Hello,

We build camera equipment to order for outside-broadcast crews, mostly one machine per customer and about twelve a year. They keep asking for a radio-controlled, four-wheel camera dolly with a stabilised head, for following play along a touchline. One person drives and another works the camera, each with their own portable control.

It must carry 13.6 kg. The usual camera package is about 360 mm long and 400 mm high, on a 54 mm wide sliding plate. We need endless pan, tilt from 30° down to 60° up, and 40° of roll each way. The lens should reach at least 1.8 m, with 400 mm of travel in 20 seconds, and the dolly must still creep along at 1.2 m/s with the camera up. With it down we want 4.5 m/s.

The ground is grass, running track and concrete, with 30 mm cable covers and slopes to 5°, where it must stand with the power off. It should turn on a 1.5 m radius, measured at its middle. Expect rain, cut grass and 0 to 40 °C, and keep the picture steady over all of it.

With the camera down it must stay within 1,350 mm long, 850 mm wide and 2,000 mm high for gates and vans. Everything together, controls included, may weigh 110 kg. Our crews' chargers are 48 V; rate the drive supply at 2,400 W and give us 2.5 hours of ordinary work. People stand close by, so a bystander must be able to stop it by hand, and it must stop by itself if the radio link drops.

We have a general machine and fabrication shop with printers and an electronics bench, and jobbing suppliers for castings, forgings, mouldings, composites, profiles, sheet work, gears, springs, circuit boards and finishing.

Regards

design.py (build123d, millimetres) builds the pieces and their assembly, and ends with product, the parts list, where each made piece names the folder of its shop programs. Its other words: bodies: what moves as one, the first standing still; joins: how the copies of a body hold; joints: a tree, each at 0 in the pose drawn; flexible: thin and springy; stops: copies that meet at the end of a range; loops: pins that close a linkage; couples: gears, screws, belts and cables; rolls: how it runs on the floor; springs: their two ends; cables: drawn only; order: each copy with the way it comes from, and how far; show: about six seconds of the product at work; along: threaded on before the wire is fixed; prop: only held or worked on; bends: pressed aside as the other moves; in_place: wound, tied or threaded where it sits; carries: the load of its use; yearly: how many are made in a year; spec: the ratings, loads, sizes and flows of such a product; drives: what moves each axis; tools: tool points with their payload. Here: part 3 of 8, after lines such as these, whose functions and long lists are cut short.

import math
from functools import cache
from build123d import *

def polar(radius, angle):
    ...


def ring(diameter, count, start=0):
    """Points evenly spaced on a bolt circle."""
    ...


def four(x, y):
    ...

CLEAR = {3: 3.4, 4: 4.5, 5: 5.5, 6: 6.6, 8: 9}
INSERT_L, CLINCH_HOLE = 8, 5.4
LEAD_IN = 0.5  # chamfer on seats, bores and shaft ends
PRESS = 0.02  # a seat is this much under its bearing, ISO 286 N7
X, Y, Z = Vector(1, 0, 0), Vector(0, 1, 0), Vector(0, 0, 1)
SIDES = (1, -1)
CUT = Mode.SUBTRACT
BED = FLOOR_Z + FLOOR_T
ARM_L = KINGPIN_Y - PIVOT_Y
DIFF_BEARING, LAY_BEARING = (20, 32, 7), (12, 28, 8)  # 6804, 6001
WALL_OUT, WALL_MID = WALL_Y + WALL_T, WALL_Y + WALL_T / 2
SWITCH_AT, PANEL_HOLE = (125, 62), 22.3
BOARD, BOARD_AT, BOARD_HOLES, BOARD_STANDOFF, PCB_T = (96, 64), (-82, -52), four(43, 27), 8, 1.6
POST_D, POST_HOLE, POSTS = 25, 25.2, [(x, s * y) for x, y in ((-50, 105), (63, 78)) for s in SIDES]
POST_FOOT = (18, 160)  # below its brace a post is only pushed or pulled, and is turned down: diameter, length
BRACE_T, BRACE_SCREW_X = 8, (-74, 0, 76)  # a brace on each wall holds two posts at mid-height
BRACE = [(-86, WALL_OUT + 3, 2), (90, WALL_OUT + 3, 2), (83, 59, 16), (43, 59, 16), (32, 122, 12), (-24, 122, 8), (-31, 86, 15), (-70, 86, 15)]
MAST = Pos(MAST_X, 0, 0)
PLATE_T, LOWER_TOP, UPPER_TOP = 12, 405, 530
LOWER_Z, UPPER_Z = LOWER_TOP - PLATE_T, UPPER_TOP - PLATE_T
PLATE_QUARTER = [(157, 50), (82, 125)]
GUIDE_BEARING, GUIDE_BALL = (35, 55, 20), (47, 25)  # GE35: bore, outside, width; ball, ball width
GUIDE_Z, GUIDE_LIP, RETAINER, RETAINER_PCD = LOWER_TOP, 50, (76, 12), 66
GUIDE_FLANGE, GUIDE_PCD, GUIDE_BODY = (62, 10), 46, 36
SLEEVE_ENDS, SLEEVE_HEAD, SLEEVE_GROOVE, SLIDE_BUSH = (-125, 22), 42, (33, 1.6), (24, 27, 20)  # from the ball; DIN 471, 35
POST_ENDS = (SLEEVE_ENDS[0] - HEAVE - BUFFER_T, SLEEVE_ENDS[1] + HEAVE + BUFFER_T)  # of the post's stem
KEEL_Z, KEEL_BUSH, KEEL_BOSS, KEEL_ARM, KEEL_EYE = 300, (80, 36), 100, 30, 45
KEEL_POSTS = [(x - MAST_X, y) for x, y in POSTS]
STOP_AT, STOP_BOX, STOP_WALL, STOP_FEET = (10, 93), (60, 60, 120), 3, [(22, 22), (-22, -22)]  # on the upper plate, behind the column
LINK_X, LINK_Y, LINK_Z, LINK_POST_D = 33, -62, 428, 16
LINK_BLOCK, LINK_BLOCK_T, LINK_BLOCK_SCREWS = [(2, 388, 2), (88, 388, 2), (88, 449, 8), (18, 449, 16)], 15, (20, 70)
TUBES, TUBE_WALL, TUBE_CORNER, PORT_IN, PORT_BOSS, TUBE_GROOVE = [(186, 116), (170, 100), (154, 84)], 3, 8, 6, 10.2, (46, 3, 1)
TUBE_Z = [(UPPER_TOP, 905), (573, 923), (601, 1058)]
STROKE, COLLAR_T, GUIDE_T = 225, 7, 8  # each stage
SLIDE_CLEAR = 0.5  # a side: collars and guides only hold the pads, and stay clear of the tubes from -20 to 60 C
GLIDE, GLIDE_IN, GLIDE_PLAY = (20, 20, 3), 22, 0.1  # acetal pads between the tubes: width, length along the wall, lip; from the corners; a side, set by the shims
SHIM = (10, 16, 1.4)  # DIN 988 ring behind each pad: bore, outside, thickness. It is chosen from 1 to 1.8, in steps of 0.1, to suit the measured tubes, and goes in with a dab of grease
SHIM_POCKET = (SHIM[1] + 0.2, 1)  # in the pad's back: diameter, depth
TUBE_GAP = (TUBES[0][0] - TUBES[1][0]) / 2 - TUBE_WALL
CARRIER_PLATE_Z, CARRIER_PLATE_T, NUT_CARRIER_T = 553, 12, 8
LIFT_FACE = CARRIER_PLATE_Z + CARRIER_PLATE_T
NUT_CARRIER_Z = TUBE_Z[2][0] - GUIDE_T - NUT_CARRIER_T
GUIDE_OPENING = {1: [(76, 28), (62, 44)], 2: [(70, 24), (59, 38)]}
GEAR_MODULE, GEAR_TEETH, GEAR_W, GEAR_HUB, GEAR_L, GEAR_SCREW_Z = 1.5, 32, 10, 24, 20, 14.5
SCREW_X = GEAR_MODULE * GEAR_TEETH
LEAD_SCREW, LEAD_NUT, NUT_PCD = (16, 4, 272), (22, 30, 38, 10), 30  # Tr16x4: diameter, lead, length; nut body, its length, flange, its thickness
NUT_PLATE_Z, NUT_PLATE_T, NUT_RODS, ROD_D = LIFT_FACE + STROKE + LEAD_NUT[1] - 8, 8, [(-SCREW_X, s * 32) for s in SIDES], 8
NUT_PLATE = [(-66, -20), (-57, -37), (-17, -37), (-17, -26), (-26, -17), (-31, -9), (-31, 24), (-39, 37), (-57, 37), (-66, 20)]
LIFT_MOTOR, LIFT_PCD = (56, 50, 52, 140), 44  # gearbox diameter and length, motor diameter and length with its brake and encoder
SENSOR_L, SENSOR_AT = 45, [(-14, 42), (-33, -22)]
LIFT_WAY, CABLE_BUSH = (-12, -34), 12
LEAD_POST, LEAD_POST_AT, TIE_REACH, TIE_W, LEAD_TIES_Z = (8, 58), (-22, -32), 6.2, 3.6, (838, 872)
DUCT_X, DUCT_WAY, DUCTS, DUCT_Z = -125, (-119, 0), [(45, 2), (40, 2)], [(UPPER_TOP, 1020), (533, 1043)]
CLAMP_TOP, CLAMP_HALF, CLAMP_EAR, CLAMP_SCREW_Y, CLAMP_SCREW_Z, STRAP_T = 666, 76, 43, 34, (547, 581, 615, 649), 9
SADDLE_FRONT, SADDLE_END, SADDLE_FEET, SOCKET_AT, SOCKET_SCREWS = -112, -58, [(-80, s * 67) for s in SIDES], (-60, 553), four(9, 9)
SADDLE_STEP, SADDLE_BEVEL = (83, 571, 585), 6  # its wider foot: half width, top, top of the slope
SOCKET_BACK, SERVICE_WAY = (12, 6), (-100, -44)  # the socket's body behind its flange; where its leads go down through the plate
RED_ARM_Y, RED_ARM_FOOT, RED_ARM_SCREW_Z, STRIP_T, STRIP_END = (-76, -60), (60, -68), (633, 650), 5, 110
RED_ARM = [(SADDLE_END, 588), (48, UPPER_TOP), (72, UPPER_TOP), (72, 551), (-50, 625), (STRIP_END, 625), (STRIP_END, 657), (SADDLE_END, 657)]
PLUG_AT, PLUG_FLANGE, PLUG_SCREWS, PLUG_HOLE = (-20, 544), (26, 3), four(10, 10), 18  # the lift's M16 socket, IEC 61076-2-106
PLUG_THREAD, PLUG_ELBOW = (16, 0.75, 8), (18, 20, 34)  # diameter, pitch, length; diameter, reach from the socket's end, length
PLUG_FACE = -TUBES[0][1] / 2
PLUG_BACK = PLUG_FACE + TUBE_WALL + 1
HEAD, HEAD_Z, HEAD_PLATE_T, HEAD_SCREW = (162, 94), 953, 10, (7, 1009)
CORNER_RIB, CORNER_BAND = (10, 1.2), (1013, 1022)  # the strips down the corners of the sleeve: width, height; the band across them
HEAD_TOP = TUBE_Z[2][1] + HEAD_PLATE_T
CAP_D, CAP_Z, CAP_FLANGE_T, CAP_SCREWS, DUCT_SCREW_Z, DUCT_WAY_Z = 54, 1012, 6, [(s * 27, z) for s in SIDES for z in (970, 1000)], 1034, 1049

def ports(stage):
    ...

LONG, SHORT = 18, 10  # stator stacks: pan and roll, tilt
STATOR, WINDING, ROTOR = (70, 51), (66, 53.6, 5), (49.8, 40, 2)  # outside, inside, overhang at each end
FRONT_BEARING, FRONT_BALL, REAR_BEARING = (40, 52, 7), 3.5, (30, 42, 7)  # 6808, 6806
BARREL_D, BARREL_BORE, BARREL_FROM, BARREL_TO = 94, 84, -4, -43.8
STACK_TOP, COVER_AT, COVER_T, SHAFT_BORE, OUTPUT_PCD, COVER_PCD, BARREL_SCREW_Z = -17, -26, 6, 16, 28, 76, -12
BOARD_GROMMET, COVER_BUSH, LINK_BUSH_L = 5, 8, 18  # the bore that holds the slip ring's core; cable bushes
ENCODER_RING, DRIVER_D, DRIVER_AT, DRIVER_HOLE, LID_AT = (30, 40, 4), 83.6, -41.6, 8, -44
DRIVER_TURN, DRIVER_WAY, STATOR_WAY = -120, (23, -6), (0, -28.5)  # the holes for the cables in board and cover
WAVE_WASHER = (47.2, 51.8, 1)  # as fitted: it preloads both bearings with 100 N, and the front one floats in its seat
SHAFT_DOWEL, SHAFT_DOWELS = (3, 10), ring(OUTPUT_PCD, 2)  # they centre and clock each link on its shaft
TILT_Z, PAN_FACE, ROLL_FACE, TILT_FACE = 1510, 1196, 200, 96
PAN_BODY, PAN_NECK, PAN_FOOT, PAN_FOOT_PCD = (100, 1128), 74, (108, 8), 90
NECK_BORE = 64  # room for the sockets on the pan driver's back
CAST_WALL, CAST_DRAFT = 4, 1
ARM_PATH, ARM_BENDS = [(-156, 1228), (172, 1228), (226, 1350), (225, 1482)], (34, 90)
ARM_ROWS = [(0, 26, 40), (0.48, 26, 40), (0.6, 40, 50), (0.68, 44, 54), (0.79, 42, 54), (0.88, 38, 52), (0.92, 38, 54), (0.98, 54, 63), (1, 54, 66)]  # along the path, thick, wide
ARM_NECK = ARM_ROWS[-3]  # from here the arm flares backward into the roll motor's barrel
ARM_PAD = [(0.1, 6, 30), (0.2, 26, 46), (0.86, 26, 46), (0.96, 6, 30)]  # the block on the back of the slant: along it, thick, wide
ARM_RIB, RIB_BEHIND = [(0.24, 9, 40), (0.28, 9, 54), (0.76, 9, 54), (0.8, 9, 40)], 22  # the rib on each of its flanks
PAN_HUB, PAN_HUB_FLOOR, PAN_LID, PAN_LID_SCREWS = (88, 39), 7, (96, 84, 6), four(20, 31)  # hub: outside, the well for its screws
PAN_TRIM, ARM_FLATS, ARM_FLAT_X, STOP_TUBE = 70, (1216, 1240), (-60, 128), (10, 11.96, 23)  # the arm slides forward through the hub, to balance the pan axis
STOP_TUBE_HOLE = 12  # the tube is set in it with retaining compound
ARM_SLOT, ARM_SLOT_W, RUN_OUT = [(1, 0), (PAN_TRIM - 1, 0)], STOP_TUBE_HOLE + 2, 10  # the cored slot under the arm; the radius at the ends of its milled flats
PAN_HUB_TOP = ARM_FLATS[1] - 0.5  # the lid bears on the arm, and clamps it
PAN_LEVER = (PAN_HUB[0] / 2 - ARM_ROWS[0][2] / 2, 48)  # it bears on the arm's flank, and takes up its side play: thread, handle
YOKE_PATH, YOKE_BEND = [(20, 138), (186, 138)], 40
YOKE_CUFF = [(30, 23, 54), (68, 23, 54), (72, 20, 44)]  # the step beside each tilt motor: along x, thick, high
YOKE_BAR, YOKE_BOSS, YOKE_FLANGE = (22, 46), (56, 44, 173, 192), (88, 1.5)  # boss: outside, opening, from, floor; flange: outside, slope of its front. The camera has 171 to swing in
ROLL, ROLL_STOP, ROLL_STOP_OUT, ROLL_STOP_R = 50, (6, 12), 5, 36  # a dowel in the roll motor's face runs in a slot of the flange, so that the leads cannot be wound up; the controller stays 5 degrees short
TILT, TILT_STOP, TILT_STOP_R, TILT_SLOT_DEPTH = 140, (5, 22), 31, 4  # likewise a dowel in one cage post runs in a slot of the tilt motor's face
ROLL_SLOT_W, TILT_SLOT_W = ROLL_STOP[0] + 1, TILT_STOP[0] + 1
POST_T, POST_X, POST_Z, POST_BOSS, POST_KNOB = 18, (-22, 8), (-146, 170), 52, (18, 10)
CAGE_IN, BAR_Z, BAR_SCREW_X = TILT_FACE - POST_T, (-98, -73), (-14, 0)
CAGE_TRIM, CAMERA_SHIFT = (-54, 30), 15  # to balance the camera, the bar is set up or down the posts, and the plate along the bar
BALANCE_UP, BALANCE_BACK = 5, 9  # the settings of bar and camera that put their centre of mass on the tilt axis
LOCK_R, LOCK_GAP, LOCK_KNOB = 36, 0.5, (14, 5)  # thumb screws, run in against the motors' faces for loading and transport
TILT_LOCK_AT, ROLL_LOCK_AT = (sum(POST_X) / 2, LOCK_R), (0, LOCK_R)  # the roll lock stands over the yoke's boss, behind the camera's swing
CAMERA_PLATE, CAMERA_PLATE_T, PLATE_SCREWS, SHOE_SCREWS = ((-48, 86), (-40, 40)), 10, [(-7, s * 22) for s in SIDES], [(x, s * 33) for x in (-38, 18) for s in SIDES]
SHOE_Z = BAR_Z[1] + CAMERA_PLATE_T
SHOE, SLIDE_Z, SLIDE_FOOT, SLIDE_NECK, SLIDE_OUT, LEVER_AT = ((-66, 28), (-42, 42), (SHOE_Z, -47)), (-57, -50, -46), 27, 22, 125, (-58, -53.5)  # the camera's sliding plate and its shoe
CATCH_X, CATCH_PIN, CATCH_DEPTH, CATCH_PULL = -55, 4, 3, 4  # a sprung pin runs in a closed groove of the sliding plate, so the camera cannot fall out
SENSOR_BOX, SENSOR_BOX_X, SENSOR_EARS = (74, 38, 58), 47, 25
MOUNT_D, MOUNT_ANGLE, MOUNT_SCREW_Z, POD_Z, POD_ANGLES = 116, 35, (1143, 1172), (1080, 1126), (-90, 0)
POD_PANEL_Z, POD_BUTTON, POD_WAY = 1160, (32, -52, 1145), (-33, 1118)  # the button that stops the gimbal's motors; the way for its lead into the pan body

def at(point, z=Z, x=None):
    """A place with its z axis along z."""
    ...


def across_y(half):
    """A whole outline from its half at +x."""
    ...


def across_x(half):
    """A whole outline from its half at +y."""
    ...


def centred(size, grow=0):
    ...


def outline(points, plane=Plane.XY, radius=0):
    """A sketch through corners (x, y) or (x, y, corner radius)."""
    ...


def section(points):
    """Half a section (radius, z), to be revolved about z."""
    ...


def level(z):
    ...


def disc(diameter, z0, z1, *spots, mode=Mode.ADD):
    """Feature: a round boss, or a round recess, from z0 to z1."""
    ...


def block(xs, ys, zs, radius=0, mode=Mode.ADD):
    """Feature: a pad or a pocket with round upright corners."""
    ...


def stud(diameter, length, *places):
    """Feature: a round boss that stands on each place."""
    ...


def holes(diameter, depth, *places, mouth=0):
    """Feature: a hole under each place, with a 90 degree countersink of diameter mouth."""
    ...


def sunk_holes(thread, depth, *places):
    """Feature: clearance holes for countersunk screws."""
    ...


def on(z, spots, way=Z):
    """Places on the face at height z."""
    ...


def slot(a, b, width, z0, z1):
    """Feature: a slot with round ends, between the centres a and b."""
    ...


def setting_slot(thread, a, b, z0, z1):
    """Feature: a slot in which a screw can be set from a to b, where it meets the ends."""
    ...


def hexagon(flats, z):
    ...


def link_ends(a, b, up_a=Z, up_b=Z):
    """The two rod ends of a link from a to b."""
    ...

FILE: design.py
@cache
def make_guide_sleeve():
    """The origin is the ball's centre. Its two bushes lie in the ball and in the keel bush."""
    (foot, top), (groove, width), (_, seat, length), face, r = SLEEVE_ENDS, SLEEVE_GROOVE, SLIDE_BUSH, GUIDE_BALL[1] / 2, GUIDE_BEARING[0] / 2
    with BuildPart() as sleeve:
        revolve(section([(0, foot), (r - 1, foot), (r, foot + 1), (r, -face - width), (groove / 2, -face - width), (groove / 2, -face), (r, -face), (r, face), (SLEEVE_HEAD / 2, face),
                         (SLEEVE_HEAD / 2, top - LEAD_IN), (SLEEVE_HEAD / 2 - LEAD_IN, top), (0, top)]), Axis.Z)
        disc(SLIDE_BUSH[0] + 1, foot, top, mode=CUT)
        holes(seat - PRESS, length, at((0, 0, top)), at((0, 0, foot), -Z), mouth=seat + 2 * LEAD_IN)
    return sleeve.part


@cache
def make_guide_post():
    """The origin is the ball's centre at rest."""
    top, stem, (rim, thickness), (end, shoulder) = UPPER_Z - GUIDE_Z, SLIDE_BUSH[0] / 2 - 0.02, GUIDE_FLANGE, POST_ENDS
    with BuildPart() as post:
        revolve(section([(0, end), (stem - 1, end), (stem, end + 1), (stem, shoulder), (GUIDE_BODY / 2, shoulder), (GUIDE_BODY / 2, top - thickness), (rim / 2, top - thickness), (rim / 2, top), (0, top)]), Axis.Z)
        holes(8, 22, at((0, 0, end), -Z))
        holes(CLEAR[5], thickness, *on(top, ring(GUIDE_PCD, 4, 45)))
    return post.part


def keel_screws():
    """A set screw in each eye, pointing at the post."""
    return [at(Vector(p) + Vector(p).normalized() * KEEL_EYE / 2, Vector(p), Z) for p in KEEL_POSTS]


@cache
def make_keel_plate():
    with BuildPart() as plate:
        disc(KEEL_BOSS, -PLATE_T / 2, PLATE_T / 2)
        disc(KEEL_EYE, -PLATE_T / 2, PLATE_T / 2, *KEEL_POSTS)
        for post in KEEL_POSTS:
            arm = [(0, -KEEL_ARM / 2), (Vector(post).length, -KEEL_ARM / 2), (Vector(post).length, KEEL_ARM / 2), (0, KEEL_ARM / 2)]
            extrude(outline(arm, Plane((0, 0, 0), post, Z)), PLATE_T / 2, both=True)
        disc(KEEL_BUSH[0] - 2 * PRESS, -PLATE_T / 2, PLATE_T / 2, mode=CUT)
        holes(POST_HOLE, PLATE_T, *on(PLATE_T / 2, KEEL_POSTS))
        holes(6, KEEL_EYE / 2, *keel_screws())
    return plate.part


@cache
def make_isolator_post():
    (foot, step), r, length = POST_FOOT, POST_D / 2, LOWER_Z - BED
    with BuildPart() as post:
        revolve(section([(0, 0), (foot / 2 - LEAD_IN, 0), (foot / 2, LEAD_IN), (foot / 2, step), (r, step + 6), (r, length - LEAD_IN), (r - LEAD_IN, length), (0, length)]), Axis.Z)
        holes(6, 19, at((0, 0, length)), at((0, 0, 0), -Z))
    return post.part


@cache
def make_post_brace():
    """The right one; the left one is the same, turned over."""
    with BuildPart() as brace:
        extrude(outline(BRACE), BRACE_T / 2, both=True)
        holes(POST_HOLE, BRACE_T, *on(BRACE_T / 2, POSTS[::2]))
        holes(CLEAR[5], BRACE_T, *on(BRACE_T / 2, [(x, WALL_MID) for x in BRACE_SCREW_X]))
    return brace.part


@cache
def make_stop_box():
    """It holds the stop button up where a standing person can strike it."""
    height = STOP_BOX[2]
    with BuildPart() as box:
        block(*centred(STOP_BOX), (0, height), 6)
        block(*centred(STOP_BOX, -STOP_WALL), (0, height - STOP_WALL), 3, CUT)
        disc(13, 0, height, *STOP_FEET)
        holes(5, INSERT_L + 2, *on(0, STOP_FEET, -Z))
        holes(PANEL_HOLE, STOP_WALL, at((0, 0, height)))
    return box.part


@cache
def make_link_block():
    with BuildPart() as bracket:
        extrude(outline(LINK_BLOCK), LINK_BLOCK_T)
        holes(CLEAR[5], LINK_BLOCK_T, *on(LINK_BLOCK_T, [(x, LOWER_TOP - PLATE_T / 2) for x in LINK_BLOCK_SCREWS]))
        holes(CLEAR[6], LINK_BLOCK_T, at((LINK_X, LINK_Z, LINK_BLOCK_T)))
    return bracket.part


LINK_ENDS = [MAST * p for p in link_ends((LINK_X, LINK_Y, LINK_Z), (LINK_X - ARM_L, LINK_Y, LINK_Z), Y, -Z)]
BLOCK_FACE = -PLATE_QUARTER[1][1]

# Lift column
def tube_section(stage):
    (length, width), (groove_x, groove_w, groove_d) = TUBES[stage], TUBE_GROOVE
    with BuildSketch() as profile:
        RectangleRounded(length, width, TUBE_CORNER)
        RectangleRounded(length - 2 * TUBE_WALL, width - 2 * TUBE_WALL, TUBE_CORNER - TUBE_WALL, mode=CUT)
        with Locations(*ports(stage)):
            Circle(PORT_BOSS / 2)
            Circle(2.1, mode=CUT)
        fillet([v for v in profile.vertices() if any(abs(math.dist((v.X, v.Y), port) - PORT_BOSS / 2) < 0.01 for port in ports(stage))
                and min(abs(abs(v.X) - length / 2 + TUBE_WALL), abs(abs(v.Y) - width / 2 + TUBE_WALL)) < 0.01], 1)
        with Locations(*four(groove_x, width / 2)):
            Rectangle(groove_w, 2 * groove_d, mode=CUT)
    return profile.sketch


def head_screws(x, y):
    """Two on the sides for the sleeve, and four in front for the duct's cap."""
    return [*(at((HEAD_SCREW[0], s * y, HEAD_SCREW[1]), s * Y) for s in SIDES), *(at((-x, *p), -X) for p in CAP_SCREWS)]


PLUG_SEAT = at((PLUG_AT[0], PLUG_FACE, PLUG_AT[1]), -Y)


@cache
def make_column_tube(stage):
    (length, width), (foot, top) = TUBES[stage], TUBE_Z[stage]
    with BuildPart() as tube:
        extrude(tube_section(stage), top - foot)
        holes(5, 24, *on(0, ports(stage), -Z), *on(top - foot, ports(stage)))
        if stage == 0:
            holes(PLUG_HOLE, TUBE_WALL, Pos(0, 0, -foot) * PLUG_SEAT)
            holes(3, TUBE_WALL, *(Pos(0, 0, -foot) * PLUG_SEAT * p for p in on(0, PLUG_SCREWS)))
        if stage == 2:
            holes(CLINCH_HOLE, TUBE_WALL, *(Pos(0, 0, -foot) * p for p in head_screws(length / 2, width / 2)))
            holes(CABLE_BUSH, TUBE_WALL, at((-length / 2, 0, DUCT_WAY_Z - foot), -X))
    return tube.part


def glide_places(stage, grow, up):
    """Two on each side of a moving tube, grow outside it. up is Z where they hang in the top of the tube round it, -Z where they stand on its own foot."""
    x, y = (v / 2 for v in TUBES[stage])
    spots = [(p, X * math.copysign(1, p[0])) for p in four(x + grow, y - GLIDE_IN)] + [(p, Y * math.copysign(1, p[1])) for p in four(x - GLIDE_IN, y + grow)]
    return [at((*p, 0), up, Z.cross(out)) for p, out in spots]


def collar_glides(stage):
    return glide_places(stage + 1, TUBE_GAP, Z)


def guide_glides(stage):
    return glide_places(stage, 0, -Z)


SHIM_SEAT = at((0, SHIM[2], -GLIDE[1] / 2), -Y)  # the floor of a pad's pocket


@cache
def make_glide():
    """The shim in its back bears on one tube's wall, y = 0, and its lip is clamped on that tube's end, z = 0. The other tube slides on its face."""
    (width, length, lip), (pocket, depth) = GLIDE, SHIM_POCKET
    back = SHIM[2] - depth
    with BuildPart() as glide:
        block((-width / 2, width / 2), (back, TUBE_GAP - GLIDE_PLAY), (-length, lip))
        block((-width / 2, width / 2), (-TUBE_WALL, back), (0, lip))
        holes(pocket, depth, SHIM_SEAT * Pos(0, 0, depth))
    return glide.part


def glide_notches(*places):
    """Feature: a notch right across a frame's rail, for each pad's lip."""
    width, _, lip = GLIDE
    with Locations(*places):
        Box(width + 0.1, 2 * GLIDE_IN, lip, align=(Align.CENTER, Align.CENTER, Align.MIN), mode=CUT)


@cache
def make_collar(stage):
    """The cap on top of a tube, round the next one."""
    with BuildPart() as collar:
        block(*centred(TUBES[stage]), (0, COLLAR_T), TUBE_CORNER)
        block(*centred(TUBES[stage + 1], SLIDE_CLEAR), (0, COLLAR_T), TUBE_CORNER + SLIDE_CLEAR, CUT)
        holes(CLEAR[5], COLLAR_T, *on(COLLAR_T, ports(stage)))
        glide_notches(*collar_glides(stage))
    return collar.part


def slider_outline(stage, play):
    """What slides in the tube round this stage, clear of its screw ports."""
    x, y = (v / 2 - TUBE_WALL - play for v in TUBES[stage - 1])
    cut = 14.2 - 2 * play
    return outline(across_x(across_y([(x, y - cut), (x - cut, y)])), radius=2)


@cache
def make_guide(stage):
    with BuildPart() as guide:
        extrude(slider_outline(stage, SLIDE_CLEAR), GUIDE_T)
        extrude(outline(across_x(across_y(GUIDE_OPENING[stage])), radius=7), GUIDE_T, mode=CUT)
        holes(CLEAR[5], GUIDE_T, *on(GUIDE_T, ports(stage)))
        glide_notches(*(Pos(0, 0, GUIDE_T) * p for p in guide_glides(stage)))
    return guide.part


@cache
def make_screw_carrier():
    """It carries the motor and both screws: the hanging screw's bearing sits below, the standing screw's above."""
    _, seat, width = LAY_BEARING
    with BuildPart() as carrier:
        extrude(slider_outline(1, 2), CARRIER_PLATE_T)
        holes(CLEAR[5], CARRIER_PLATE_T, *on(CARRIER_PLATE_T, ports(1)))
        holes(seat - PRESS, width, at((-SCREW_X, 0, 0), -Z), at((SCREW_X, 0, CARRIER_PLATE_T)), mouth=seat + 2 * LEAD_IN)
        disc(21, 0, CARRIER_PLATE_T, (-SCREW_X, 0), (SCREW_X, 0), mode=CUT)
        disc(32, 0, CARRIER_PLATE_T, mode=CUT)
        sunk_holes(5, CARRIER_PLATE_T, *on(0, ring(LIFT_PCD, 4, 45), -Z))
        holes(ROD_D + 4, CARRIER_PLATE_T, *on(CARRIER_PLATE_T, NUT_RODS))
        holes(CABLE_BUSH, CARRIER_PLATE_T, *on(CARRIER_PLATE_T, [LIFT_WAY]))
    return carrier.part


def nut_screws(x):
    return [(x, s * NUT_PCD / 2) for s in SIDES]


@cache
def make_nut_carrier():
    (x, y), (cx, cy) = GUIDE_OPENING[2]
    with BuildPart() as carrier:
        extrude(slider_outline(2, 2), NUT_CARRIER_T)
        extrude(outline(across_x([(30, cy), (-cx, cy), (-x, y)]), radius=5), NUT_CARRIER_T, mode=CUT)
        holes(CLEAR[5], NUT_CARRIER_T, *on(NUT_CARRIER_T, ports(2)))
        disc(LEAD_NUT[0] + 0.4, 0, NUT_CARRIER_T, (SCREW_X, 0), mode=CUT)
        holes(4, NUT_CARRIER_T, *on(NUT_CARRIER_T, nut_screws(SCREW_X)))
    return carrier.part


@cache
def make_nut_plate():
    with BuildPart() as plate:
        extrude(outline(NUT_PLATE, radius=3), NUT_PLATE_T)
        disc(LEAD_NUT[0] + 0.4, 0, NUT_PLATE_T, (-SCREW_X, 0), mode=CUT)
        holes(4, NUT_PLATE_T, *on(NUT_PLATE_T, nut_screws(-SCREW_X)))
        holes(CLEAR[5], NUT_PLATE_T, *on(NUT_PLATE_T, NUT_RODS))
        holes(8, NUT_PLATE_T, *on(NUT_PLATE_T, SENSOR_AT[1:]))
        holes(CLEAR[4], NUT_PLATE_T, at((*LEAD_POST_AT, NUT_PLATE_T)))
    return plate.part


@cache
def make_lead_screw():
    """The shoulder is z = 0; the journal has a hole for the gear's pin."""
    diameter, _, length = LEAD_SCREW
    end = CARRIER_PLATE_T + GEAR_L
    with BuildPart() as screw:
        disc(diameter, 0, length)
        disc(LAY_BEARING[0], -end, 0)
        holes(4, GEAR_HUB, at((GEAR_HUB / 2, 0, GEAR_SCREW_Z - end), X))
    return screw.part


@cache
def make_lead_nut():
    body, length, rim, thickness = LEAD_NUT
    with BuildPart() as nut:
        disc(body, -length, 0)
        disc(rim, 0, thickness)
        disc(LEAD_SCREW[0], -length, thickness, mode=CUT)
        holes(CLEAR[4], thickness, *on(thickness, nut_screws(0)))
    return nut.part


@cache
def make_lift_gear(pinned):
    """Involute, 20 degrees, with 0.1 of backlash; greased and left soft, as its flanks bear under 300 MPa.
    On the screws it is pinned, as the mast hangs on it; on the motor it has a set screw."""
    pitch = GEAR_MODULE * GEAR_TEETH / 2
    base, root, tip = pitch * math.cos(math.radians(20)), pitch - 1.25 * GEAR_MODULE, pitch + GEAR_MODULE

    def half_tooth(r):
        involute = lambda radius: math.tan(a := math.acos(min(base / radius, 1))) - a
        return math.degrees((math.pi * GEAR_MODULE / 2 - 0.1) / (2 * pitch) + involute(pitch) - involute(r))

    flank = [(r, half_tooth(r)) for r in (base, (base + pitch) / 2, pitch, (pitch + tip) / 2, tip)]
    tooth = [(root, -flank[0][1] - 0.4), *((r, -a) for r, a in flank), *flank[::-1], (root, flank[0][1] + 0.4)]
    with BuildPart() as gear:
        extrude(outline([polar(r, a + 360 * k / GEAR_TEETH) for k in range(GEAR_TEETH) for r, a in tooth]), GEAR_W)
        disc(GEAR_HUB, GEAR_W, GEAR_L - 1)
        disc(16, GEAR_L - 1, GEAR_L)
        holes(LAY_BEARING[0], GEAR_L, at((0, 0, GEAR_L)), mouth=LAY_BEARING[0] + 2 * LEAD_IN)
        holes(4 if pinned else 5, GEAR_HUB if pinned else GEAR_HUB / 2, at((GEAR_HUB / 2, 0, GEAR_SCREW_Z), X))
    return gear.part


@cache
def make_lift_motor():
    gearbox, length, can, rest = LIFT_MOTOR
    with BuildPart() as motor:
        disc(31.9, -4, 0)
        disc(gearbox, 0, length)
        disc(can, length, length + rest)
        disc(12.06, -4, 12, mode=CUT)
        disc(20, 11.95, 16.05, mode=CUT)
        holes(5, 10, *on(0, ring(LIFT_PCD, 4, 45), -Z))
    return motor.part


@cache
def make_lift_motor_shaft():
    with BuildPart() as shaft:
        disc(12, -CARRIER_PLATE_T - GEAR_L, 12)
        disc(19.8, 12, 16)
        block((5, 7), (-6, 6), (-CARRIER_PLATE_T - GEAR_L, -7), mode=CUT)
    return shaft.part


@cache
def make_end_sensor():
    """The sensing face is z = 0."""
    with BuildPart() as sensor:
        disc(8, -SENSOR_L, 0)
    return sensor.part


@cache
def make_cable_tie():
    """Round the post, with the cable at +x."""
    with BuildPart() as tie:
        disc(LEAD_POST[0] + 2, 0, TIE_W)
        disc(6, 0, TIE_W, (TIE_REACH, 0))
        disc(LEAD_POST[0], 0, TIE_W, mode=CUT)
        disc(4, 0, TIE_W, (TIE_REACH, 0), mode=CUT)
    return tie.part


@cache
def make_column_socket():
    (side, thickness), (nose, _, length) = PLUG_FLANGE, PLUG_THREAD
    with BuildPart() as socket:
        block(*centred((side, side)), (0, thickness), 2)
        disc(PLUG_HOLE - 1, PLUG_FACE - PLUG_BACK, 0)
        disc(nose, thickness, thickness + length)
        holes(3.2, thickness, *on(thickness, PLUG_SCREWS))
    return socket.part


@cache
def make_column_plug():
    """The socket's end is z = 0."""
    (nose, _, length), (body, reach, elbow) = PLUG_THREAD, PLUG_ELBOW
    with BuildPart() as plug:
        disc(nose + 4, 2 - length, 6)
        disc(body + 1, 6, reach + body / 2 + 1)
        stud(body, elbow, at((0, 0, reach), X))
        disc(nose, -length, 0, mode=CUT)
    return plug.part


# Cable duct, red clamp and head
@cache
def make_duct(stage):
    (diameter, wall), (foot, top) = DUCTS[stage], DUCT_Z[stage]
    with BuildPart() as duct:
        disc(diameter, 0, top - foot)
        disc(diameter - 2 * wall, 0, top - foot, mode=CUT)
        if stage:
            holes(4.2, 2 * wall, *(at((0, s * diameter / 2, DUCT_SCREW_Z - foot), s * Y) for s in SIDES))
    return duct.part


def clamp_screws(x):
    return [at((x, s * CLAMP_SCREW_Y, z), -X) for s in SIDES for z in CLAMP_SCREW_Z]


def arm_screws(x):
    return [at((x, sum(RED_ARM_Y) / 2, z), -X) for z in RED_ARM_SCREW_Z]


def socket_screws(x):
    return [at((x, SOCKET_AT[0] + y, SOCKET_AT[1] + z), -X) for y, z in SOCKET_SCREWS]


@cache
def make_saddle():
    half = [(DUCT_X + 1, CLAMP_EAR, 2), (SADDLE_FRONT, CLAMP_EAR + 3), (SADDLE_FRONT, CLAMP_HALF, 3), (SADDLE_END, CLAMP_HALF)]
    with BuildPart() as saddle:
        extrude(outline(across_x(half), level(UPPER_TOP)), CLAMP_TOP - UPPER_TOP)
        wide, step, slope = SADDLE_STEP
        extrude(outline(across_y([(wide, UPPER_TOP), (wide, step), (CLAMP_HALF, slope), (CLAMP_HALF - SADDLE_BEVEL, slope)]), Plane.YZ.offset(SADDLE_FRONT)), SADDLE_END - SADDLE_FRONT)
        for s in SIDES:
            extrude(outline([(s * CLAMP_HALF, CLAMP_TOP - SADDLE_BEVEL), (s * CLAMP_HALF, CLAMP_TOP), (s * (CLAMP_HALF - SADDLE_BEVEL), CLAMP_TOP)], Plane.YZ.offset(SADDLE_FRONT)), SADDLE_END - SADDLE_FRONT, mode=CUT)
        block(*centred(TUBES[0], 0.3), (UPPER_TOP, CLAMP_TOP), TUBE_CORNER, CUT)
        disc(DUCTS[0][0], UPPER_TOP, CLAMP_TOP, (DUCT_X, 0), mode=CUT)
        extrude(outline([(-72, UPPER_TOP), (SADDLE_END, UPPER_TOP), (SADDLE_END, 588), (-72, 574)], Plane.XZ), wide, both=True, mode=CUT)
        holes(4.2, 22, *clamp_screws(DUCT_X + 1))
        holes(6, 14, *on(UPPER_TOP, SADDLE_FEET, -Z))
        holes(CLEAR[4], SADDLE_END - SADDLE_FRONT, *arm_screws(SADDLE_FRONT))
        holes(8, 30, *arm_screws(SADDLE_FRONT))
        holes(2.5, 11, *socket_screws(SADDLE_FRONT))
        holes(SOCKET_BACK[0] + 1, 16, at((SADDLE_FRONT, *SOCKET_AT), -X))
        block((SERVICE_WAY[0] - 5, -TUBES[0][0] / 2 + 2), (SOCKET_AT[0] - 2, SERVICE_WAY[1] + 5), (UPPER_TOP, SOCKET_AT[1] + 6), mode=CUT)  # the wire way, which the column closes
    return saddle.part


@cache
def make_strap():
    with BuildPart() as strap:
        block((DUCT_X - 1 - STRAP_T, DUCT_X - 1), (-CLAMP_EAR, CLAMP_EAR), (UPPER_TOP, CLAMP_TOP), 2)
        disc(DUCTS[0][0] + 12, UPPER_TOP, CLAMP_TOP, (DUCT_X, 0))
        disc(DUCTS[0][0], UPPER_TOP, CLAMP_TOP, (DUCT_X, 0), mode=CUT)
        block((DUCT_X - 1, 0), (-CLAMP_EAR, CLAMP_EAR), (UPPER_TOP, CLAMP_TOP), mode=CUT)
        holes(CLEAR[5], STRAP_T, *clamp_screws(DUCT_X - 1 - STRAP_T))
    return strap.part


@cache
def make_red_arm():
    with BuildPart() as arm:
        extrude(outline(RED_ARM, Plane.XZ.offset(-RED_ARM_Y[1])), RED_ARM_Y[1] - RED_ARM_Y[0])
        holes(5, 13, *arm_screws(SADDLE_END))
        holes(6, 14, at((*RED_ARM_FOOT, UPPER_TOP), -Z))
    return arm.part


@cache
def make_arm_strip():
    with BuildPart() as strip:
        block((SADDLE_END + 0.5, STRIP_END), RED_ARM_Y, (0, STRIP_T))
    return strip.part


@cache
def make_flange_socket():
    with BuildPart() as socket:
        block((-13, 13), (-13, 13), (0, 3), 3)
        disc(15, 3, 12)
        disc(SOCKET_BACK[0], -SOCKET_BACK[1], 0)
        disc(11, 6, 12, mode=CUT)
        holes(3.2, 3, *on(3, SOCKET_SCREWS))
    return socket.part


@cache
def make_tapping_screw():
    with BuildPart() as screw:
        revolve(section([(0, -9.5), (1.45, -7.5), (1.45, 0), (2.8, 0), (2.8, 2.2, 1), (0, 2.2)]), Axis.Z)
        block((-0.4, 0.4), (-1.5, 1.5), (1, 2.2), mode=CUT)
    return screw.part


@cache
def make_head_sleeve():
    with BuildPart() as sleeve:
        block(*centred(HEAD), (HEAD_Z, TUBE_Z[2][1]), 5)
        width, rise = CORNER_RIB
        for x, y in four(HEAD[0] / 2 - width / 2, HEAD[1] / 2 - width / 2):
            for grow, zs in ((width / 2 + rise, (HEAD_Z, TUBE_Z[2][1])), (width / 2 + 2 * rise, CORNER_BAND)):
                block((x - grow, x + grow), (y - grow, y + grow), zs, 3)
        block(*centred(TUBES[2], 0.2), (HEAD_Z, TUBE_Z[2][1]), TUBE_CORNER, CUT)
        holes(CLEAR[4], 6, *head_screws(HEAD[0] / 2, HEAD[1] / 2))
        holes(10, 6, at((-HEAD[0] / 2, 0, DUCT_WAY_Z), -X))
    return sleeve.part


@cache
def make_head_plate():
    with BuildPart() as plate:
        block(*centred(HEAD), (0, HEAD_PLATE_T), 5)
        sunk_holes(5, HEAD_PLATE_T, *on(HEAD_PLATE_T, ports(2)))
        holes(CLEAR[5], HEAD_PLATE_T, *on(HEAD_PLATE_T, ring(PAN_FOOT_PCD, 4, 45)))
        disc(30, 0, HEAD_PLATE_T, mode=CUT)
    return plate.part


@cache
def make_duct_cap():
    face, spot = -HEAD[0] / 2, (DUCT_X, 0)
    with BuildPart() as cap:
        disc(CAP_D, CAP_Z, HEAD_TOP, spot)
        block((DUCT_X, face), (-16, 16), (CAP_Z + 14, HEAD_TOP))
        block((face - CAP_FLANGE_T, face), (-35, 35), (HEAD_Z + 6, HEAD_TOP))
        for diameter, top in ((DUCTS[0][0] + 1.5, DUCT_Z[0][1] + 2), (DUCTS[1][0] + 0.4, DUCT_Z[1][1]), (DUCTS[1][0] - 4, HEAD_TOP - 6)):
            disc(diameter, CAP_Z, top, spot, mode=CUT)
        holes(CLEAR[4], CAP_FLANGE_T, *(at((face - CAP_FLANGE_T, y, z), -X) for y, z in CAP_SCREWS))
        holes(5, 9, *(at((DUCT_X, s * CAP_D / 2, DUCT_SCREW_Z), s * Y) for s in SIDES))
        holes(8.5, 1, *(at((DUCT_X, s * CAP_D / 2, DUCT_SCREW_Z), s * Y) for s in SIDES))
        holes(10, face - DUCT_X, at((face, 0, DUCT_WAY_Z), X))
    return cap.part


def mast(*places):
    return [MAST * place for place in places]


GEAR_PLACES = mast(*(Pos(k * SCREW_X, 0, CARRIER_PLATE_Z - GEAR_L) * Rot(0, 0, 90 + k * 180 / GEAR_TEETH) for k in (-1, 0, 1)))
LIFT_SHAFTS = [place * Pos(0, 0, GEAR_L + CARRIER_PLATE_T) for place in GEAR_PLACES]
LIFT_NUTS = mast(Pos(-SCREW_X, 0, NUT_PLATE_Z + NUT_PLATE_T), at((SCREW_X, 0, NUT_CARRIER_Z), -Z))
DUCT_SCREWS = mast(*(at((DUCT_X, s * (CAP_D / 2 - 1), DUCT_SCREW_Z), s * Y) for s in SIDES))  # their ends are the pins that the inner duct hangs on
LIFT_BEARINGS = mast(Pos(-SCREW_X, 0, CARRIER_PLATE_Z), Pos(SCREW_X, 0, LIFT_FACE - LAY_BEARING[2]))


# Gimbal motors
def barrel_screws(radius):
    return [at((s * radius, 0, BARREL_SCREW_Z), s * X) for s in SIDES]


def stop_slot(plane, radius, middle, swing, dowel, width):
    """A curved slot. The dowel meets its ends when it has swung so far from the middle."""
    half = swing - math.degrees((width - dowel) / 2 / radius)
    with BuildSketch(plane) as sketch:
        with BuildLine():
            arc = CenterArc((0, 0), radius, middle - half, 2 * half)
        SlotArc(arc, width)
    return sketch.sketch


def tilt_slot():
    return stop_slot(level(-1), TILT_STOP_R, 180, TILT, TILT_STOP[0], TILT_SLOT_W)


@cache
def make_motor_housing(stack):
    end, seat, bore = COVER_AT - stack, (FRONT_BEARING[1] + PRESS) / 2, STATOR[0] / 2 + 0.025
    outer, stop = BARREL_BORE / 2 - 0.025, tilt_slot()
    with BuildPart() as housing:
        revolve(section([(23.5, -1), (BARREL_D / 2 - LEAD_IN, -1), (BARREL_D / 2, -1 - LEAD_IN), (BARREL_D / 2, BARREL_FROM), (outer, BARREL_FROM), (outer, end + LEAD_IN), (outer - LEAD_IN, end),
                         (bore + LEAD_IN, end), (bore, end + LEAD_IN), (bore, STACK_TOP), (33.7, STACK_TOP), (33.7, -11), (seat + LEAD_IN, -11), (seat, -10.5), (seat, WAVE_WASHER[2] - 4), (23.5, WAVE_WASHER[2] - 4)]), Axis.Z)
        holes(3, 9, *on(end, ring(COVER_PCD, 3, 90), -Z))
        holes(4, 11, *barrel_screws(outer))  # right through the wall
        if stack == LONG:  # for the roll axis's stop; the pan axis has a slip ring, and its hole stays empty
            holes(ROLL_STOP[0] - PRESS, ROLL_STOP[1] - ROLL_STOP_OUT, at((0, -ROLL_STOP_R, -1)))
        else:  # for the tilt axis's stop; the other tilt motor's slot stays empty
            extrude(stop, -TILT_SLOT_DEPTH, mode=CUT)
    return housing.part


@cache
def make_motor_shaft(stack):
    front, rear = FRONT_BEARING[0] / 2, REAR_BEARING[0] / 2
    step, end = COVER_AT + 3 - stack, -37 - stack
    with BuildPart() as shaft:
        revolve(section([(SHAFT_BORE / 2, 0), (front - LEAD_IN, 0), (front, -LEAD_IN), (front, -11), (21.5, -11), (21.5, -15), (front - 0.015, -15), (front - 0.015, step + 3), (16.5, step + 1), (16.5, step),
                         (rear, step), (rear, step - 8), (rear - 0.015, step - 9), (rear - 0.015, end + LEAD_IN), (rear - LEAD_IN, end), (SHAFT_BORE / 2, end)]), Axis.Z)
        holes(5, 15, *on(0, ring(OUTPUT_PCD, 4, 45)))
        holes(SHAFT_DOWEL[0] - PRESS, SHAFT_DOWEL[1] - 4, *on(0, SHAFT_DOWELS))
    return shaft.part


@cache
def make_motor_cover():
    """The face that meets the housing is z = 0."""
    seat, spigot = (REAR_BEARING[1] - PRESS) / 2, STATOR[0] / 2 - 0.01
    with BuildPart() as cover:
        revolve(section([(19.25, -COVER_T), (41.9, -COVER_T), (41.9, 0), (spigot, 0), (spigot, 2.5), (spigot - LEAD_IN, 3), (seat + LEAD_IN, 3), (seat, 2.5), (seat, -4), (19.25, -4)]), Axis.Z)
        holes(CLEAR[3], COVER_T, *on(-COVER_T, ring(COVER_PCD, 3, 90), -Z))
        holes(COVER_BUSH, COVER_T + 3, at((*STATOR_WAY, 3)))
    return cover.part


@cache
def make_motor_lid():
    with BuildPart() as lid:
        revolve(section([(0, -4.5), (32.5, -4.5), (32.5, 0), (34.5, 0), (34.5, 2.4), (41.9, 2.4), (41.9, 0), (BARREL_D / 2, 0), (BARREL_D / 2, -1.5), (BARREL_D / 2 - 1, -2.5),
                         (34.5, -2.5), (34.5, -5.5), (33.5, -6.5), (29, -6.5), (28, -7.5), (0, -7.5)]), Axis.Z)
        holes(CLEAR[3], 4.9, *on(2.4, ring(COVER_PCD, 3, 90)))
    return lid.part


@cache
def make_stator(stack):
    outer, inner, overhang = WINDING
    with BuildPart() as stator:
        disc(STATOR[0], -stack, 0)
        disc(STATOR[1], -stack, 0, mode=CUT)
        with Locations((0, 0, -stack / 2)), PolarLocations(STATOR[1] / 2, 18):
            Box(2.4, 1.2, stack, mode=CUT)
        for z0, z1 in ((0, overhang), (-stack - overhang, -stack)):
            disc(outer, z0, z1)
            disc(inner, z0, z1, mode=CUT)
    return stator.part


@cache
def make_driver_board():
    with BuildPart() as board:
        disc(DRIVER_D, 0, PCB_T)
        disc(DRIVER_HOLE, 0, PCB_T, (0, 0), DRIVER_WAY, mode=CUT)
        holes(3.2, PCB_T, *on(PCB_T, ring(COVER_PCD, 3, 90)))
    return board.part


@cache
def make_slip_ring():
    with BuildPart() as capsule:
        disc(SHAFT_BORE - 0.06, 0, 30)
        disc(DRIVER_HOLE, 0, 2, mode=CUT)
        disc(12, 1.95, 26.05, mode=CUT)
    return capsule.part


@cache
def make_slip_ring_core():
    with BuildPart() as core:
        disc(BOARD_GROMMET, -7, -2.4)
        disc(DRIVER_HOLE - 0.06, -2.4, 2)
        disc(11.9, 2, 26)
    return core.part


GIMBAL = MAST * Pos(0, 0, TILT_Z)
CAGE = GIMBAL * Pos(0, 0, BALANCE_UP)
CAMERA = CAGE * Pos(BALANCE_BACK, 0, 0)
PAN_MOTOR, ROLL_MOTOR = MAST * at((0, 0, PAN_FACE), Z, -Y), GIMBAL * at((ROLL_FACE, 0, 0), -X, -Y)
TILT_MOTORS = [GIMBAL * at((0, s * TILT_FACE, 0), -s * Y, s * Z) for s in SIDES]
LONG_MOTORS = [PAN_MOTOR, ROLL_MOTOR]
MOTORS = [(place, LONG) for place in LONG_MOTORS] + [(place, SHORT) for place in TILT_MOTORS]


def in_motors(places, motors=MOTORS):
    """places(stack) in each gimbal motor."""
    return [motor * place for motor, stack in motors for place in places(stack)]


# Gimbal links
@cache
def make_pan_body():
    (body, neck_top), (foot, thickness), top = PAN_BODY, PAN_FOOT, PAN_FACE + BARREL_FROM
    with BuildPart() as pan:
        revolve(section([(NECK_BORE / 2, HEAD_TOP), (foot / 2, HEAD_TOP), (foot / 2, HEAD_TOP + thickness), (PAN_NECK / 2, HEAD_TOP + thickness), (PAN_NECK / 2, neck_top), (body / 2, neck_top), (body / 2, top - 2), (body / 2 - 2, top),
                         (BARREL_BORE / 2 + LEAD_IN, top), (BARREL_BORE / 2, top - LEAD_IN), (BARREL_BORE / 2, neck_top + 4), (NECK_BORE / 2, neck_top + 4)]), Axis.Z)
        holes(5, thickness, *on(HEAD_TOP, ring(PAN_FOOT_PCD, 4, 45), -Z))
        holes(CLEAR[4], 10, *(at((0, s * body / 2, PAN_FACE + BARREL_SCREW_Z), s * Y) for s in SIDES))
        holes(4, 10, *mount_screws(body / 2), *pod_screws(PAN_NECK / 2))
        holes(10, 10, at((-PAN_NECK / 2, 0, PACK_WAY_Z), -X))  # wider than the plastic mount's, which keeps the leads off its edge
        holes(6, 12, radial(PAN_NECK / 2, *POD_WAY))
    return pan.part


PACK_WAY_Z = 1122


def radial(radius, angle, z):
    return at((*polar(radius, angle), z), polar(1, angle), Z)


def mount_screws(radius):
    return [radial(radius, 180 + s * MOUNT_ANGLE, z) for s in SIDES for z in MOUNT_SCREW_Z]


def pod_screws(radius):
    return [radial(radius, angle, POD_Z[0] + 10) for angle in POD_ANGLES]


def cast_section(thick, high, corner):
    """A section whose y is the pull; it is widest at the parting."""
    return outline(across_x([(thick / 2, 0), (thick / 2 - CAST_DRAFT, high / 2, corner), (CAST_DRAFT - thick / 2, high / 2, corner), (-thick / 2, 0)]))


@cache
def arm_body(wall=0):
    """The pan arm's flowing outside, or, less a wall, the room in it."""
    with BuildLine(Plane.XZ) as path:
        FilletPolyline(*ARM_PATH, radius=ARM_BENDS)
    line, sections = path.wire(), []
    for k in range(41):
        u = k / 40
        a, b = next(pair for pair in zip(ARM_ROWS, ARM_ROWS[1:]) if u <= pair[1][0])
        blend = (1 - math.cos(math.pi * (u - a[0]) / (b[0] - a[0]))) / 2
        thick, wide = (a[i] + (b[i] - a[i]) * blend - 2 * wall for i in (1, 2))
        back = Y.cross(line % u)
        flare = (thick + 2 * wall - ARM_NECK[1]) / 2 if u > ARM_NECK[0] else 0
        sections.append(Plane(line @ u + back * flare, back, line % u) * cast_section(thick, wide, 11 - wall))
    return loft(sections)


def arm_pad(rows=ARM_PAD, behind=16):
    a, b = (Vector(x, 0, z) for x, z in ARM_PATH[1:3])
    back = Y.cross(b - a).normalized()
    return loft([Plane(a + (b - a) * u + back * behind, back, b - a) * cast_section(thick, wide, 2) for u, thick, wide in rows], ruled=True, mode=Mode.PRIVATE)


def arm_barrel(diameter, past=0):
    """The roll motor's barrel, as a solid to add or to cut."""
    return Pos(0, 0, TILT_Z) * at((ROLL_FACE - BARREL_FROM - past, 0, 0), X) * Cylinder(diameter / 2, LONG + BARREL_FROM - BARREL_TO + 2 * past, align=(Align.CENTER, Align.CENTER, Align.MIN), mode=Mode.PRIVATE)


@cache
def make_pan_arm():
    outer, room, pad, barrel, bore = arm_body(), arm_body(CAST_WALL), [arm_pad(), arm_pad(ARM_RIB, RIB_BEHIND)], arm_barrel(BARREL_D), arm_barrel(BARREL_BORE, 1)
    with BuildPart() as arm:
        add(outer)
        add(pad)
        add(barrel)
        add(room, mode=CUT)
        add(bore, mode=CUT)
        for z, s in zip(ARM_FLATS, (-1, 1)):
            flat = [(ARM_FLAT_X[0], z, RUN_OUT), (ARM_FLAT_X[1], z, RUN_OUT), (ARM_FLAT_X[1], z + s * 2 * RUN_OUT), (ARM_FLAT_X[0], z + s * 2 * RUN_OUT)]
            extrude(outline(flat, Plane.XZ), PAN_HUB[0] / 2, both=True, mode=CUT)
        slot(*ARM_SLOT, ARM_SLOT_W, ARM_FLATS[0], ARM_PATH[0][1])
        holes(CLEAR[4], 7, *(MAST.inverse() * ROLL_MOTOR * p for p in barrel_screws(BARREL_D / 2)))
    return arm.part


PAN_LEVER_SEAT = at((0, -PAN_HUB[0] / 2, ARM_PATH[0][1]), -Y)


@cache
def make_pan_hub():
    """The arm lies in its channel. A tube in its middle guards the cable, and stops the arm at both ends of its slot."""
    floor, half = PAN_FACE + PAN_HUB_FLOOR, ARM_ROWS[0][2] / 2 + 0.5
    with BuildPart() as hub:
        disc(PAN_HUB[0], PAN_FACE, PAN_HUB_TOP)
        block((-PAN_HUB[0], PAN_HUB[0]), (-half, half), (ARM_FLATS[0], PAN_HUB_TOP), mode=CUT)
        disc(PAN_HUB[1], floor, PAN_HUB_TOP, mode=CUT)
        holes(CLEAR[5], PAN_HUB_FLOOR, *on(floor, ring(OUTPUT_PCD, 4, 45)))
        holes(STOP_TUBE_HOLE, PAN_HUB_FLOOR, at((0, 0, floor)))
        holes(SHAFT_DOWEL[0] + PRESS, PAN_HUB_FLOOR, *on(floor, [(y, x) for x, y in SHAFT_DOWELS]))
        holes(5, 14, *on(PAN_HUB_TOP, PAN_LID_SCREWS))
        holes(5, PAN_LEVER[0], PAN_LEVER_SEAT)
    return hub.part


@cache
def make_pan_lever():
    reach, handle = PAN_LEVER
    with BuildPart() as lever:
        disc(5, -reach, 1)
        disc(11, 1, 8)
        extrude(outline([(0, -2.5), (handle - 16, -2.5), (handle - 14, -6, 1), (handle, -6, 2), (handle, 6, 2), (handle - 14, 6, 1), (handle - 16, 2.5), (0, 2.5)], level(3)), 4)
    return lever.part


@cache
def make_pan_lid():
    with BuildPart() as lid:
        block(*centred(PAN_LID), (0, PAN_LID[2]), 26)
        sunk_holes(5, PAN_LID[2], *on(PAN_LID[2], PAN_LID_SCREWS))
    return lid.part

@cache
def make_arm_plug():
    _, thick, wide = ARM_ROWS[0]
    with BuildPart() as plug:
        extrude(cast_section(thick, wide, 11), 5)
        extrude(cast_section(thick - 2 * CAST_WALL - 0.3, wide - 2 * CAST_WALL - 0.3, 11 - CAST_WALL), -12)
    return plug.part


@cache
def yoke_body(wall=0):
    with BuildLine() as path:
        FilletPolyline(*across_x(YOKE_PATH), radius=YOKE_BEND)
    return sweep(Plane(YOKE_PATH[0], Y, X) * cast_section(YOKE_BAR[0] - 2 * wall, YOKE_BAR[1] - 2 * wall, 8 - wall), path.wire())


def tilt_barrels(past=0):
    return [at((0, s * (TILT_FACE - BARREL_FROM - past), 0), s * Y) for s in SIDES]


TILT_BARREL_L = SHORT + BARREL_FROM - BARREL_TO


def yoke_cuffs():
    return [loft([Plane((x, s * YOKE_PATH[0][1], 0), Y, X) * cast_section(thick, high, 8) for x, thick, high in YOKE_CUFF], ruled=True, mode=Mode.PRIVATE) for s in SIDES]


@cache
def yoke_flange():
    """The boss's floor, widened to cover the roll motor's face. Its front slopes, so that it draws."""
    (boss, _, _, floor), (rim, slope) = YOKE_BOSS, YOKE_FLANGE
    with BuildPart() as part:
        revolve(outline([(floor - slope, 0), (floor - slope, boss / 2 - 1), (floor, rim / 2), (ROLL_FACE, rim / 2), (ROLL_FACE, 0)]), Axis.X)
    return part.part


def roll_slot():
    return stop_slot(Plane.YZ.offset(ROLL_FACE), ROLL_STOP_R, 270, ROLL, ROLL_STOP[0], ROLL_SLOT_W)


@cache
def make_gimbal_yoke():
    outer, room, cuffs, plate, stop = yoke_body(), yoke_body(CAST_WALL), yoke_cuffs(), yoke_flange(), roll_slot()
    boss, opening, front, floor = YOKE_BOSS
    with BuildPart() as yoke:
        add(outer)
        add(cuffs)
        stud(BARREL_D, TILT_BARREL_L, *tilt_barrels())
        stud(boss, ROLL_FACE - front, at((front, 0, 0), X))
        add(room, mode=CUT)
        add(plate)
        extrude(stop, -ROLL_STOP_OUT, mode=CUT)
        holes(BARREL_BORE, TILT_BARREL_L, *tilt_barrels(-TILT_BARREL_L))
        holes(opening, floor - front, at((front, 0, 0), -X))
        holes(CLEAR[5], ROLL_FACE - floor, *(at((ROLL_FACE, *p), X) for p in ring(OUTPUT_PCD, 4, 45)))
        holes(CABLE_BUSH, ROLL_FACE - floor, at((ROLL_FACE, 0, 0), X))
        holes(SHAFT_DOWEL[0] + PRESS, ROLL_FACE - floor, *(at((ROLL_FACE, *p), X) for p in SHAFT_DOWELS))
        holes(5, ROLL_FACE - floor + YOKE_FLANGE[1], at((ROLL_FACE, *ROLL_LOCK_AT), X))
        holes(CLEAR[4], 7, *(GIMBAL.inverse() * motor * p for motor in TILT_MOTORS for p in barrel_screws(BARREL_D / 2)))
    return yoke.part


@cache
def make_yoke_plug():
    with BuildPart() as plug:
        disc(YOKE_BOSS[1] + 0.6, -8, 0)
        disc(YOKE_BOSS[1] + 4, 0, 1.5)
        disc(YOKE_BOSS[1] - 6, -8, 0, mode=CUT)
    return plug.part


@cache
def make_cage_post():
    with BuildPart() as post:
        block(POST_X, POST_Z, (-POST_T / 2, POST_T / 2), 6)
        disc(POST_BOSS, -POST_T / 2, POST_T / 2)
        fillet([e for e in post.edges().filter_by(Axis.Z) if 10 < abs(e.center().Y) < POST_BOSS / 2], 7)
        holes(CLEAR[5], POST_T, *on(POST_T / 2, ring(OUTPUT_PCD, 4, 45)))
        holes(SHAFT_DOWEL[0] + PRESS, POST_T, *on(POST_T / 2, [(y, x) for x, y in SHAFT_DOWELS]))
        holes(5, POST_T, at((*TILT_LOCK_AT, POST_T / 2)))
        holes(TILT_STOP[0] - PRESS, POST_T, at((0, -TILT_STOP_R, POST_T / 2)))
        holes(CABLE_BUSH, POST_T, at((0, 0, POST_T / 2)))
        holes(4, 12, at((sum(POST_X) / 2, POST_Z[0], 0), -Y))
        slot((sum(POST_X) / 2, 50), (sum(POST_X) / 2, 112), 11, -POST_T / 2, POST_T / 2)
        for x in BAR_SCREW_X:
            setting_slot(5, *((x, sum(BAR_Z) / 2 + trim) for trim in CAGE_TRIM), -POST_T / 2, POST_T / 2)
    return post.part


@cache
def make_post_knob():
    diameter, height = POST_KNOB
    with BuildPart() as knob:
        disc(diameter, 0, height)
        chamfer(knob.edges().filter_by(GeomType.CIRCLE), LEAD_IN)
        disc(4, -8, 0)
    return knob.part


@cache
def make_cage_bar():
    with BuildPart() as bar:
        block(POST_X, (-CAGE_IN, CAGE_IN), BAR_Z)
        holes(5, 16, *(at((x, s * CAGE_IN, sum(BAR_Z) / 2), s * Y) for s in SIDES for x in BAR_SCREW_X))
        for x, y in PLATE_SCREWS:
            setting_slot(6, (x, y - CAMERA_SHIFT), (x, y + CAMERA_SHIFT), *BAR_Z)
    return bar.part


SENSOR_SCREWS = [(SENSOR_BOX_X, s * SENSOR_EARS) for s in SIDES]


@cache
def make_camera_plate():
    with BuildPart() as plate:
        block(*CAMERA_PLATE, (0, CAMERA_PLATE_T), 5)
        holes(6, CAMERA_PLATE_T, *on(CAMERA_PLATE_T, PLATE_SCREWS))
        holes(CLEAR[4], CAMERA_PLATE_T, *on(CAMERA_PLATE_T, SHOE_SCREWS))
        holes(4, CAMERA_PLATE_T, *on(CAMERA_PLATE_T, SENSOR_SCREWS))
    return plate.part


LEVER_SEAT = at((LEVER_AT[0], SHOE[1][0], LEVER_AT[1]), -Y)
CATCH_SEAT = at((CATCH_X, SHOE[1][1], LEVER_AT[1]), Y)


@cache
def make_camera_shoe():
    with BuildPart() as shoe:
        block(*SHOE, 4)
        block(SHOE[0], (-SLIDE_FOOT - 0.05, SLIDE_FOOT + 0.05), (SLIDE_Z[0], SLIDE_Z[1] + 0.1), mode=CUT)
        block(SHOE[0], (-SLIDE_NECK - 0.3, SLIDE_NECK + 0.3), SLIDE_Z[1:], mode=CUT)
        holes(4, 10, *on(SHOE_Z, SHOE_SCREWS, -Z))
        holes(6, SHOE[1][1] - SLIDE_FOOT, LEVER_SEAT)
        holes(8, SHOE[1][1] - SLIDE_FOOT, CATCH_SEAT)
    return shoe.part


@cache
def make_catch_body():
    with BuildPart() as body:
        disc(8, -12, 0)
        extrude(hexagon(10, 0), 6)
        disc(CATCH_PIN + 0.06, -12, 6, mode=CUT)
        disc(6.1, -10, CATCH_PULL - 7, mode=CUT)
    return body.part


@cache
def make_catch_pin():
    with BuildPart() as pin:
        disc(CATCH_PIN, SLIDE_FOOT - CATCH_DEPTH - SHOE[1][1], 7)
        disc(6, -10, -7)
        revolve(section([(0, 6.1), (5, 6.1), (5, 11), (7.5, 13), (7.5, 17, 1.5), (0, 17)]), Axis.Z)
    return pin.part


@cache
def make_lock_screw(length):
    """M5; the origin is its tip."""
    with BuildPart() as screw:
        disc(LOCK_KNOB[0], length, length + LOCK_KNOB[1])
        chamfer(screw.edges().filter_by(GeomType.CIRCLE), LEAD_IN)
        disc(5, 0, length)
    return screw.part


@cache
def make_clamp_lever():
    with BuildPart() as lever:
        disc(6, SLIDE_FOOT - SHOE[1][1], 4)
        disc(30, 4, 18)
        chamfer(lever.edges().group_by(Axis.Z)[-1], 2)
        extrude(outline([(-11, 0), (-5, -92, 3), (9, -92, 3), (11, 0)], level(6)), 9)
        extrude(hexagon(5, 18), -4, mode=CUT)
    return lever.part
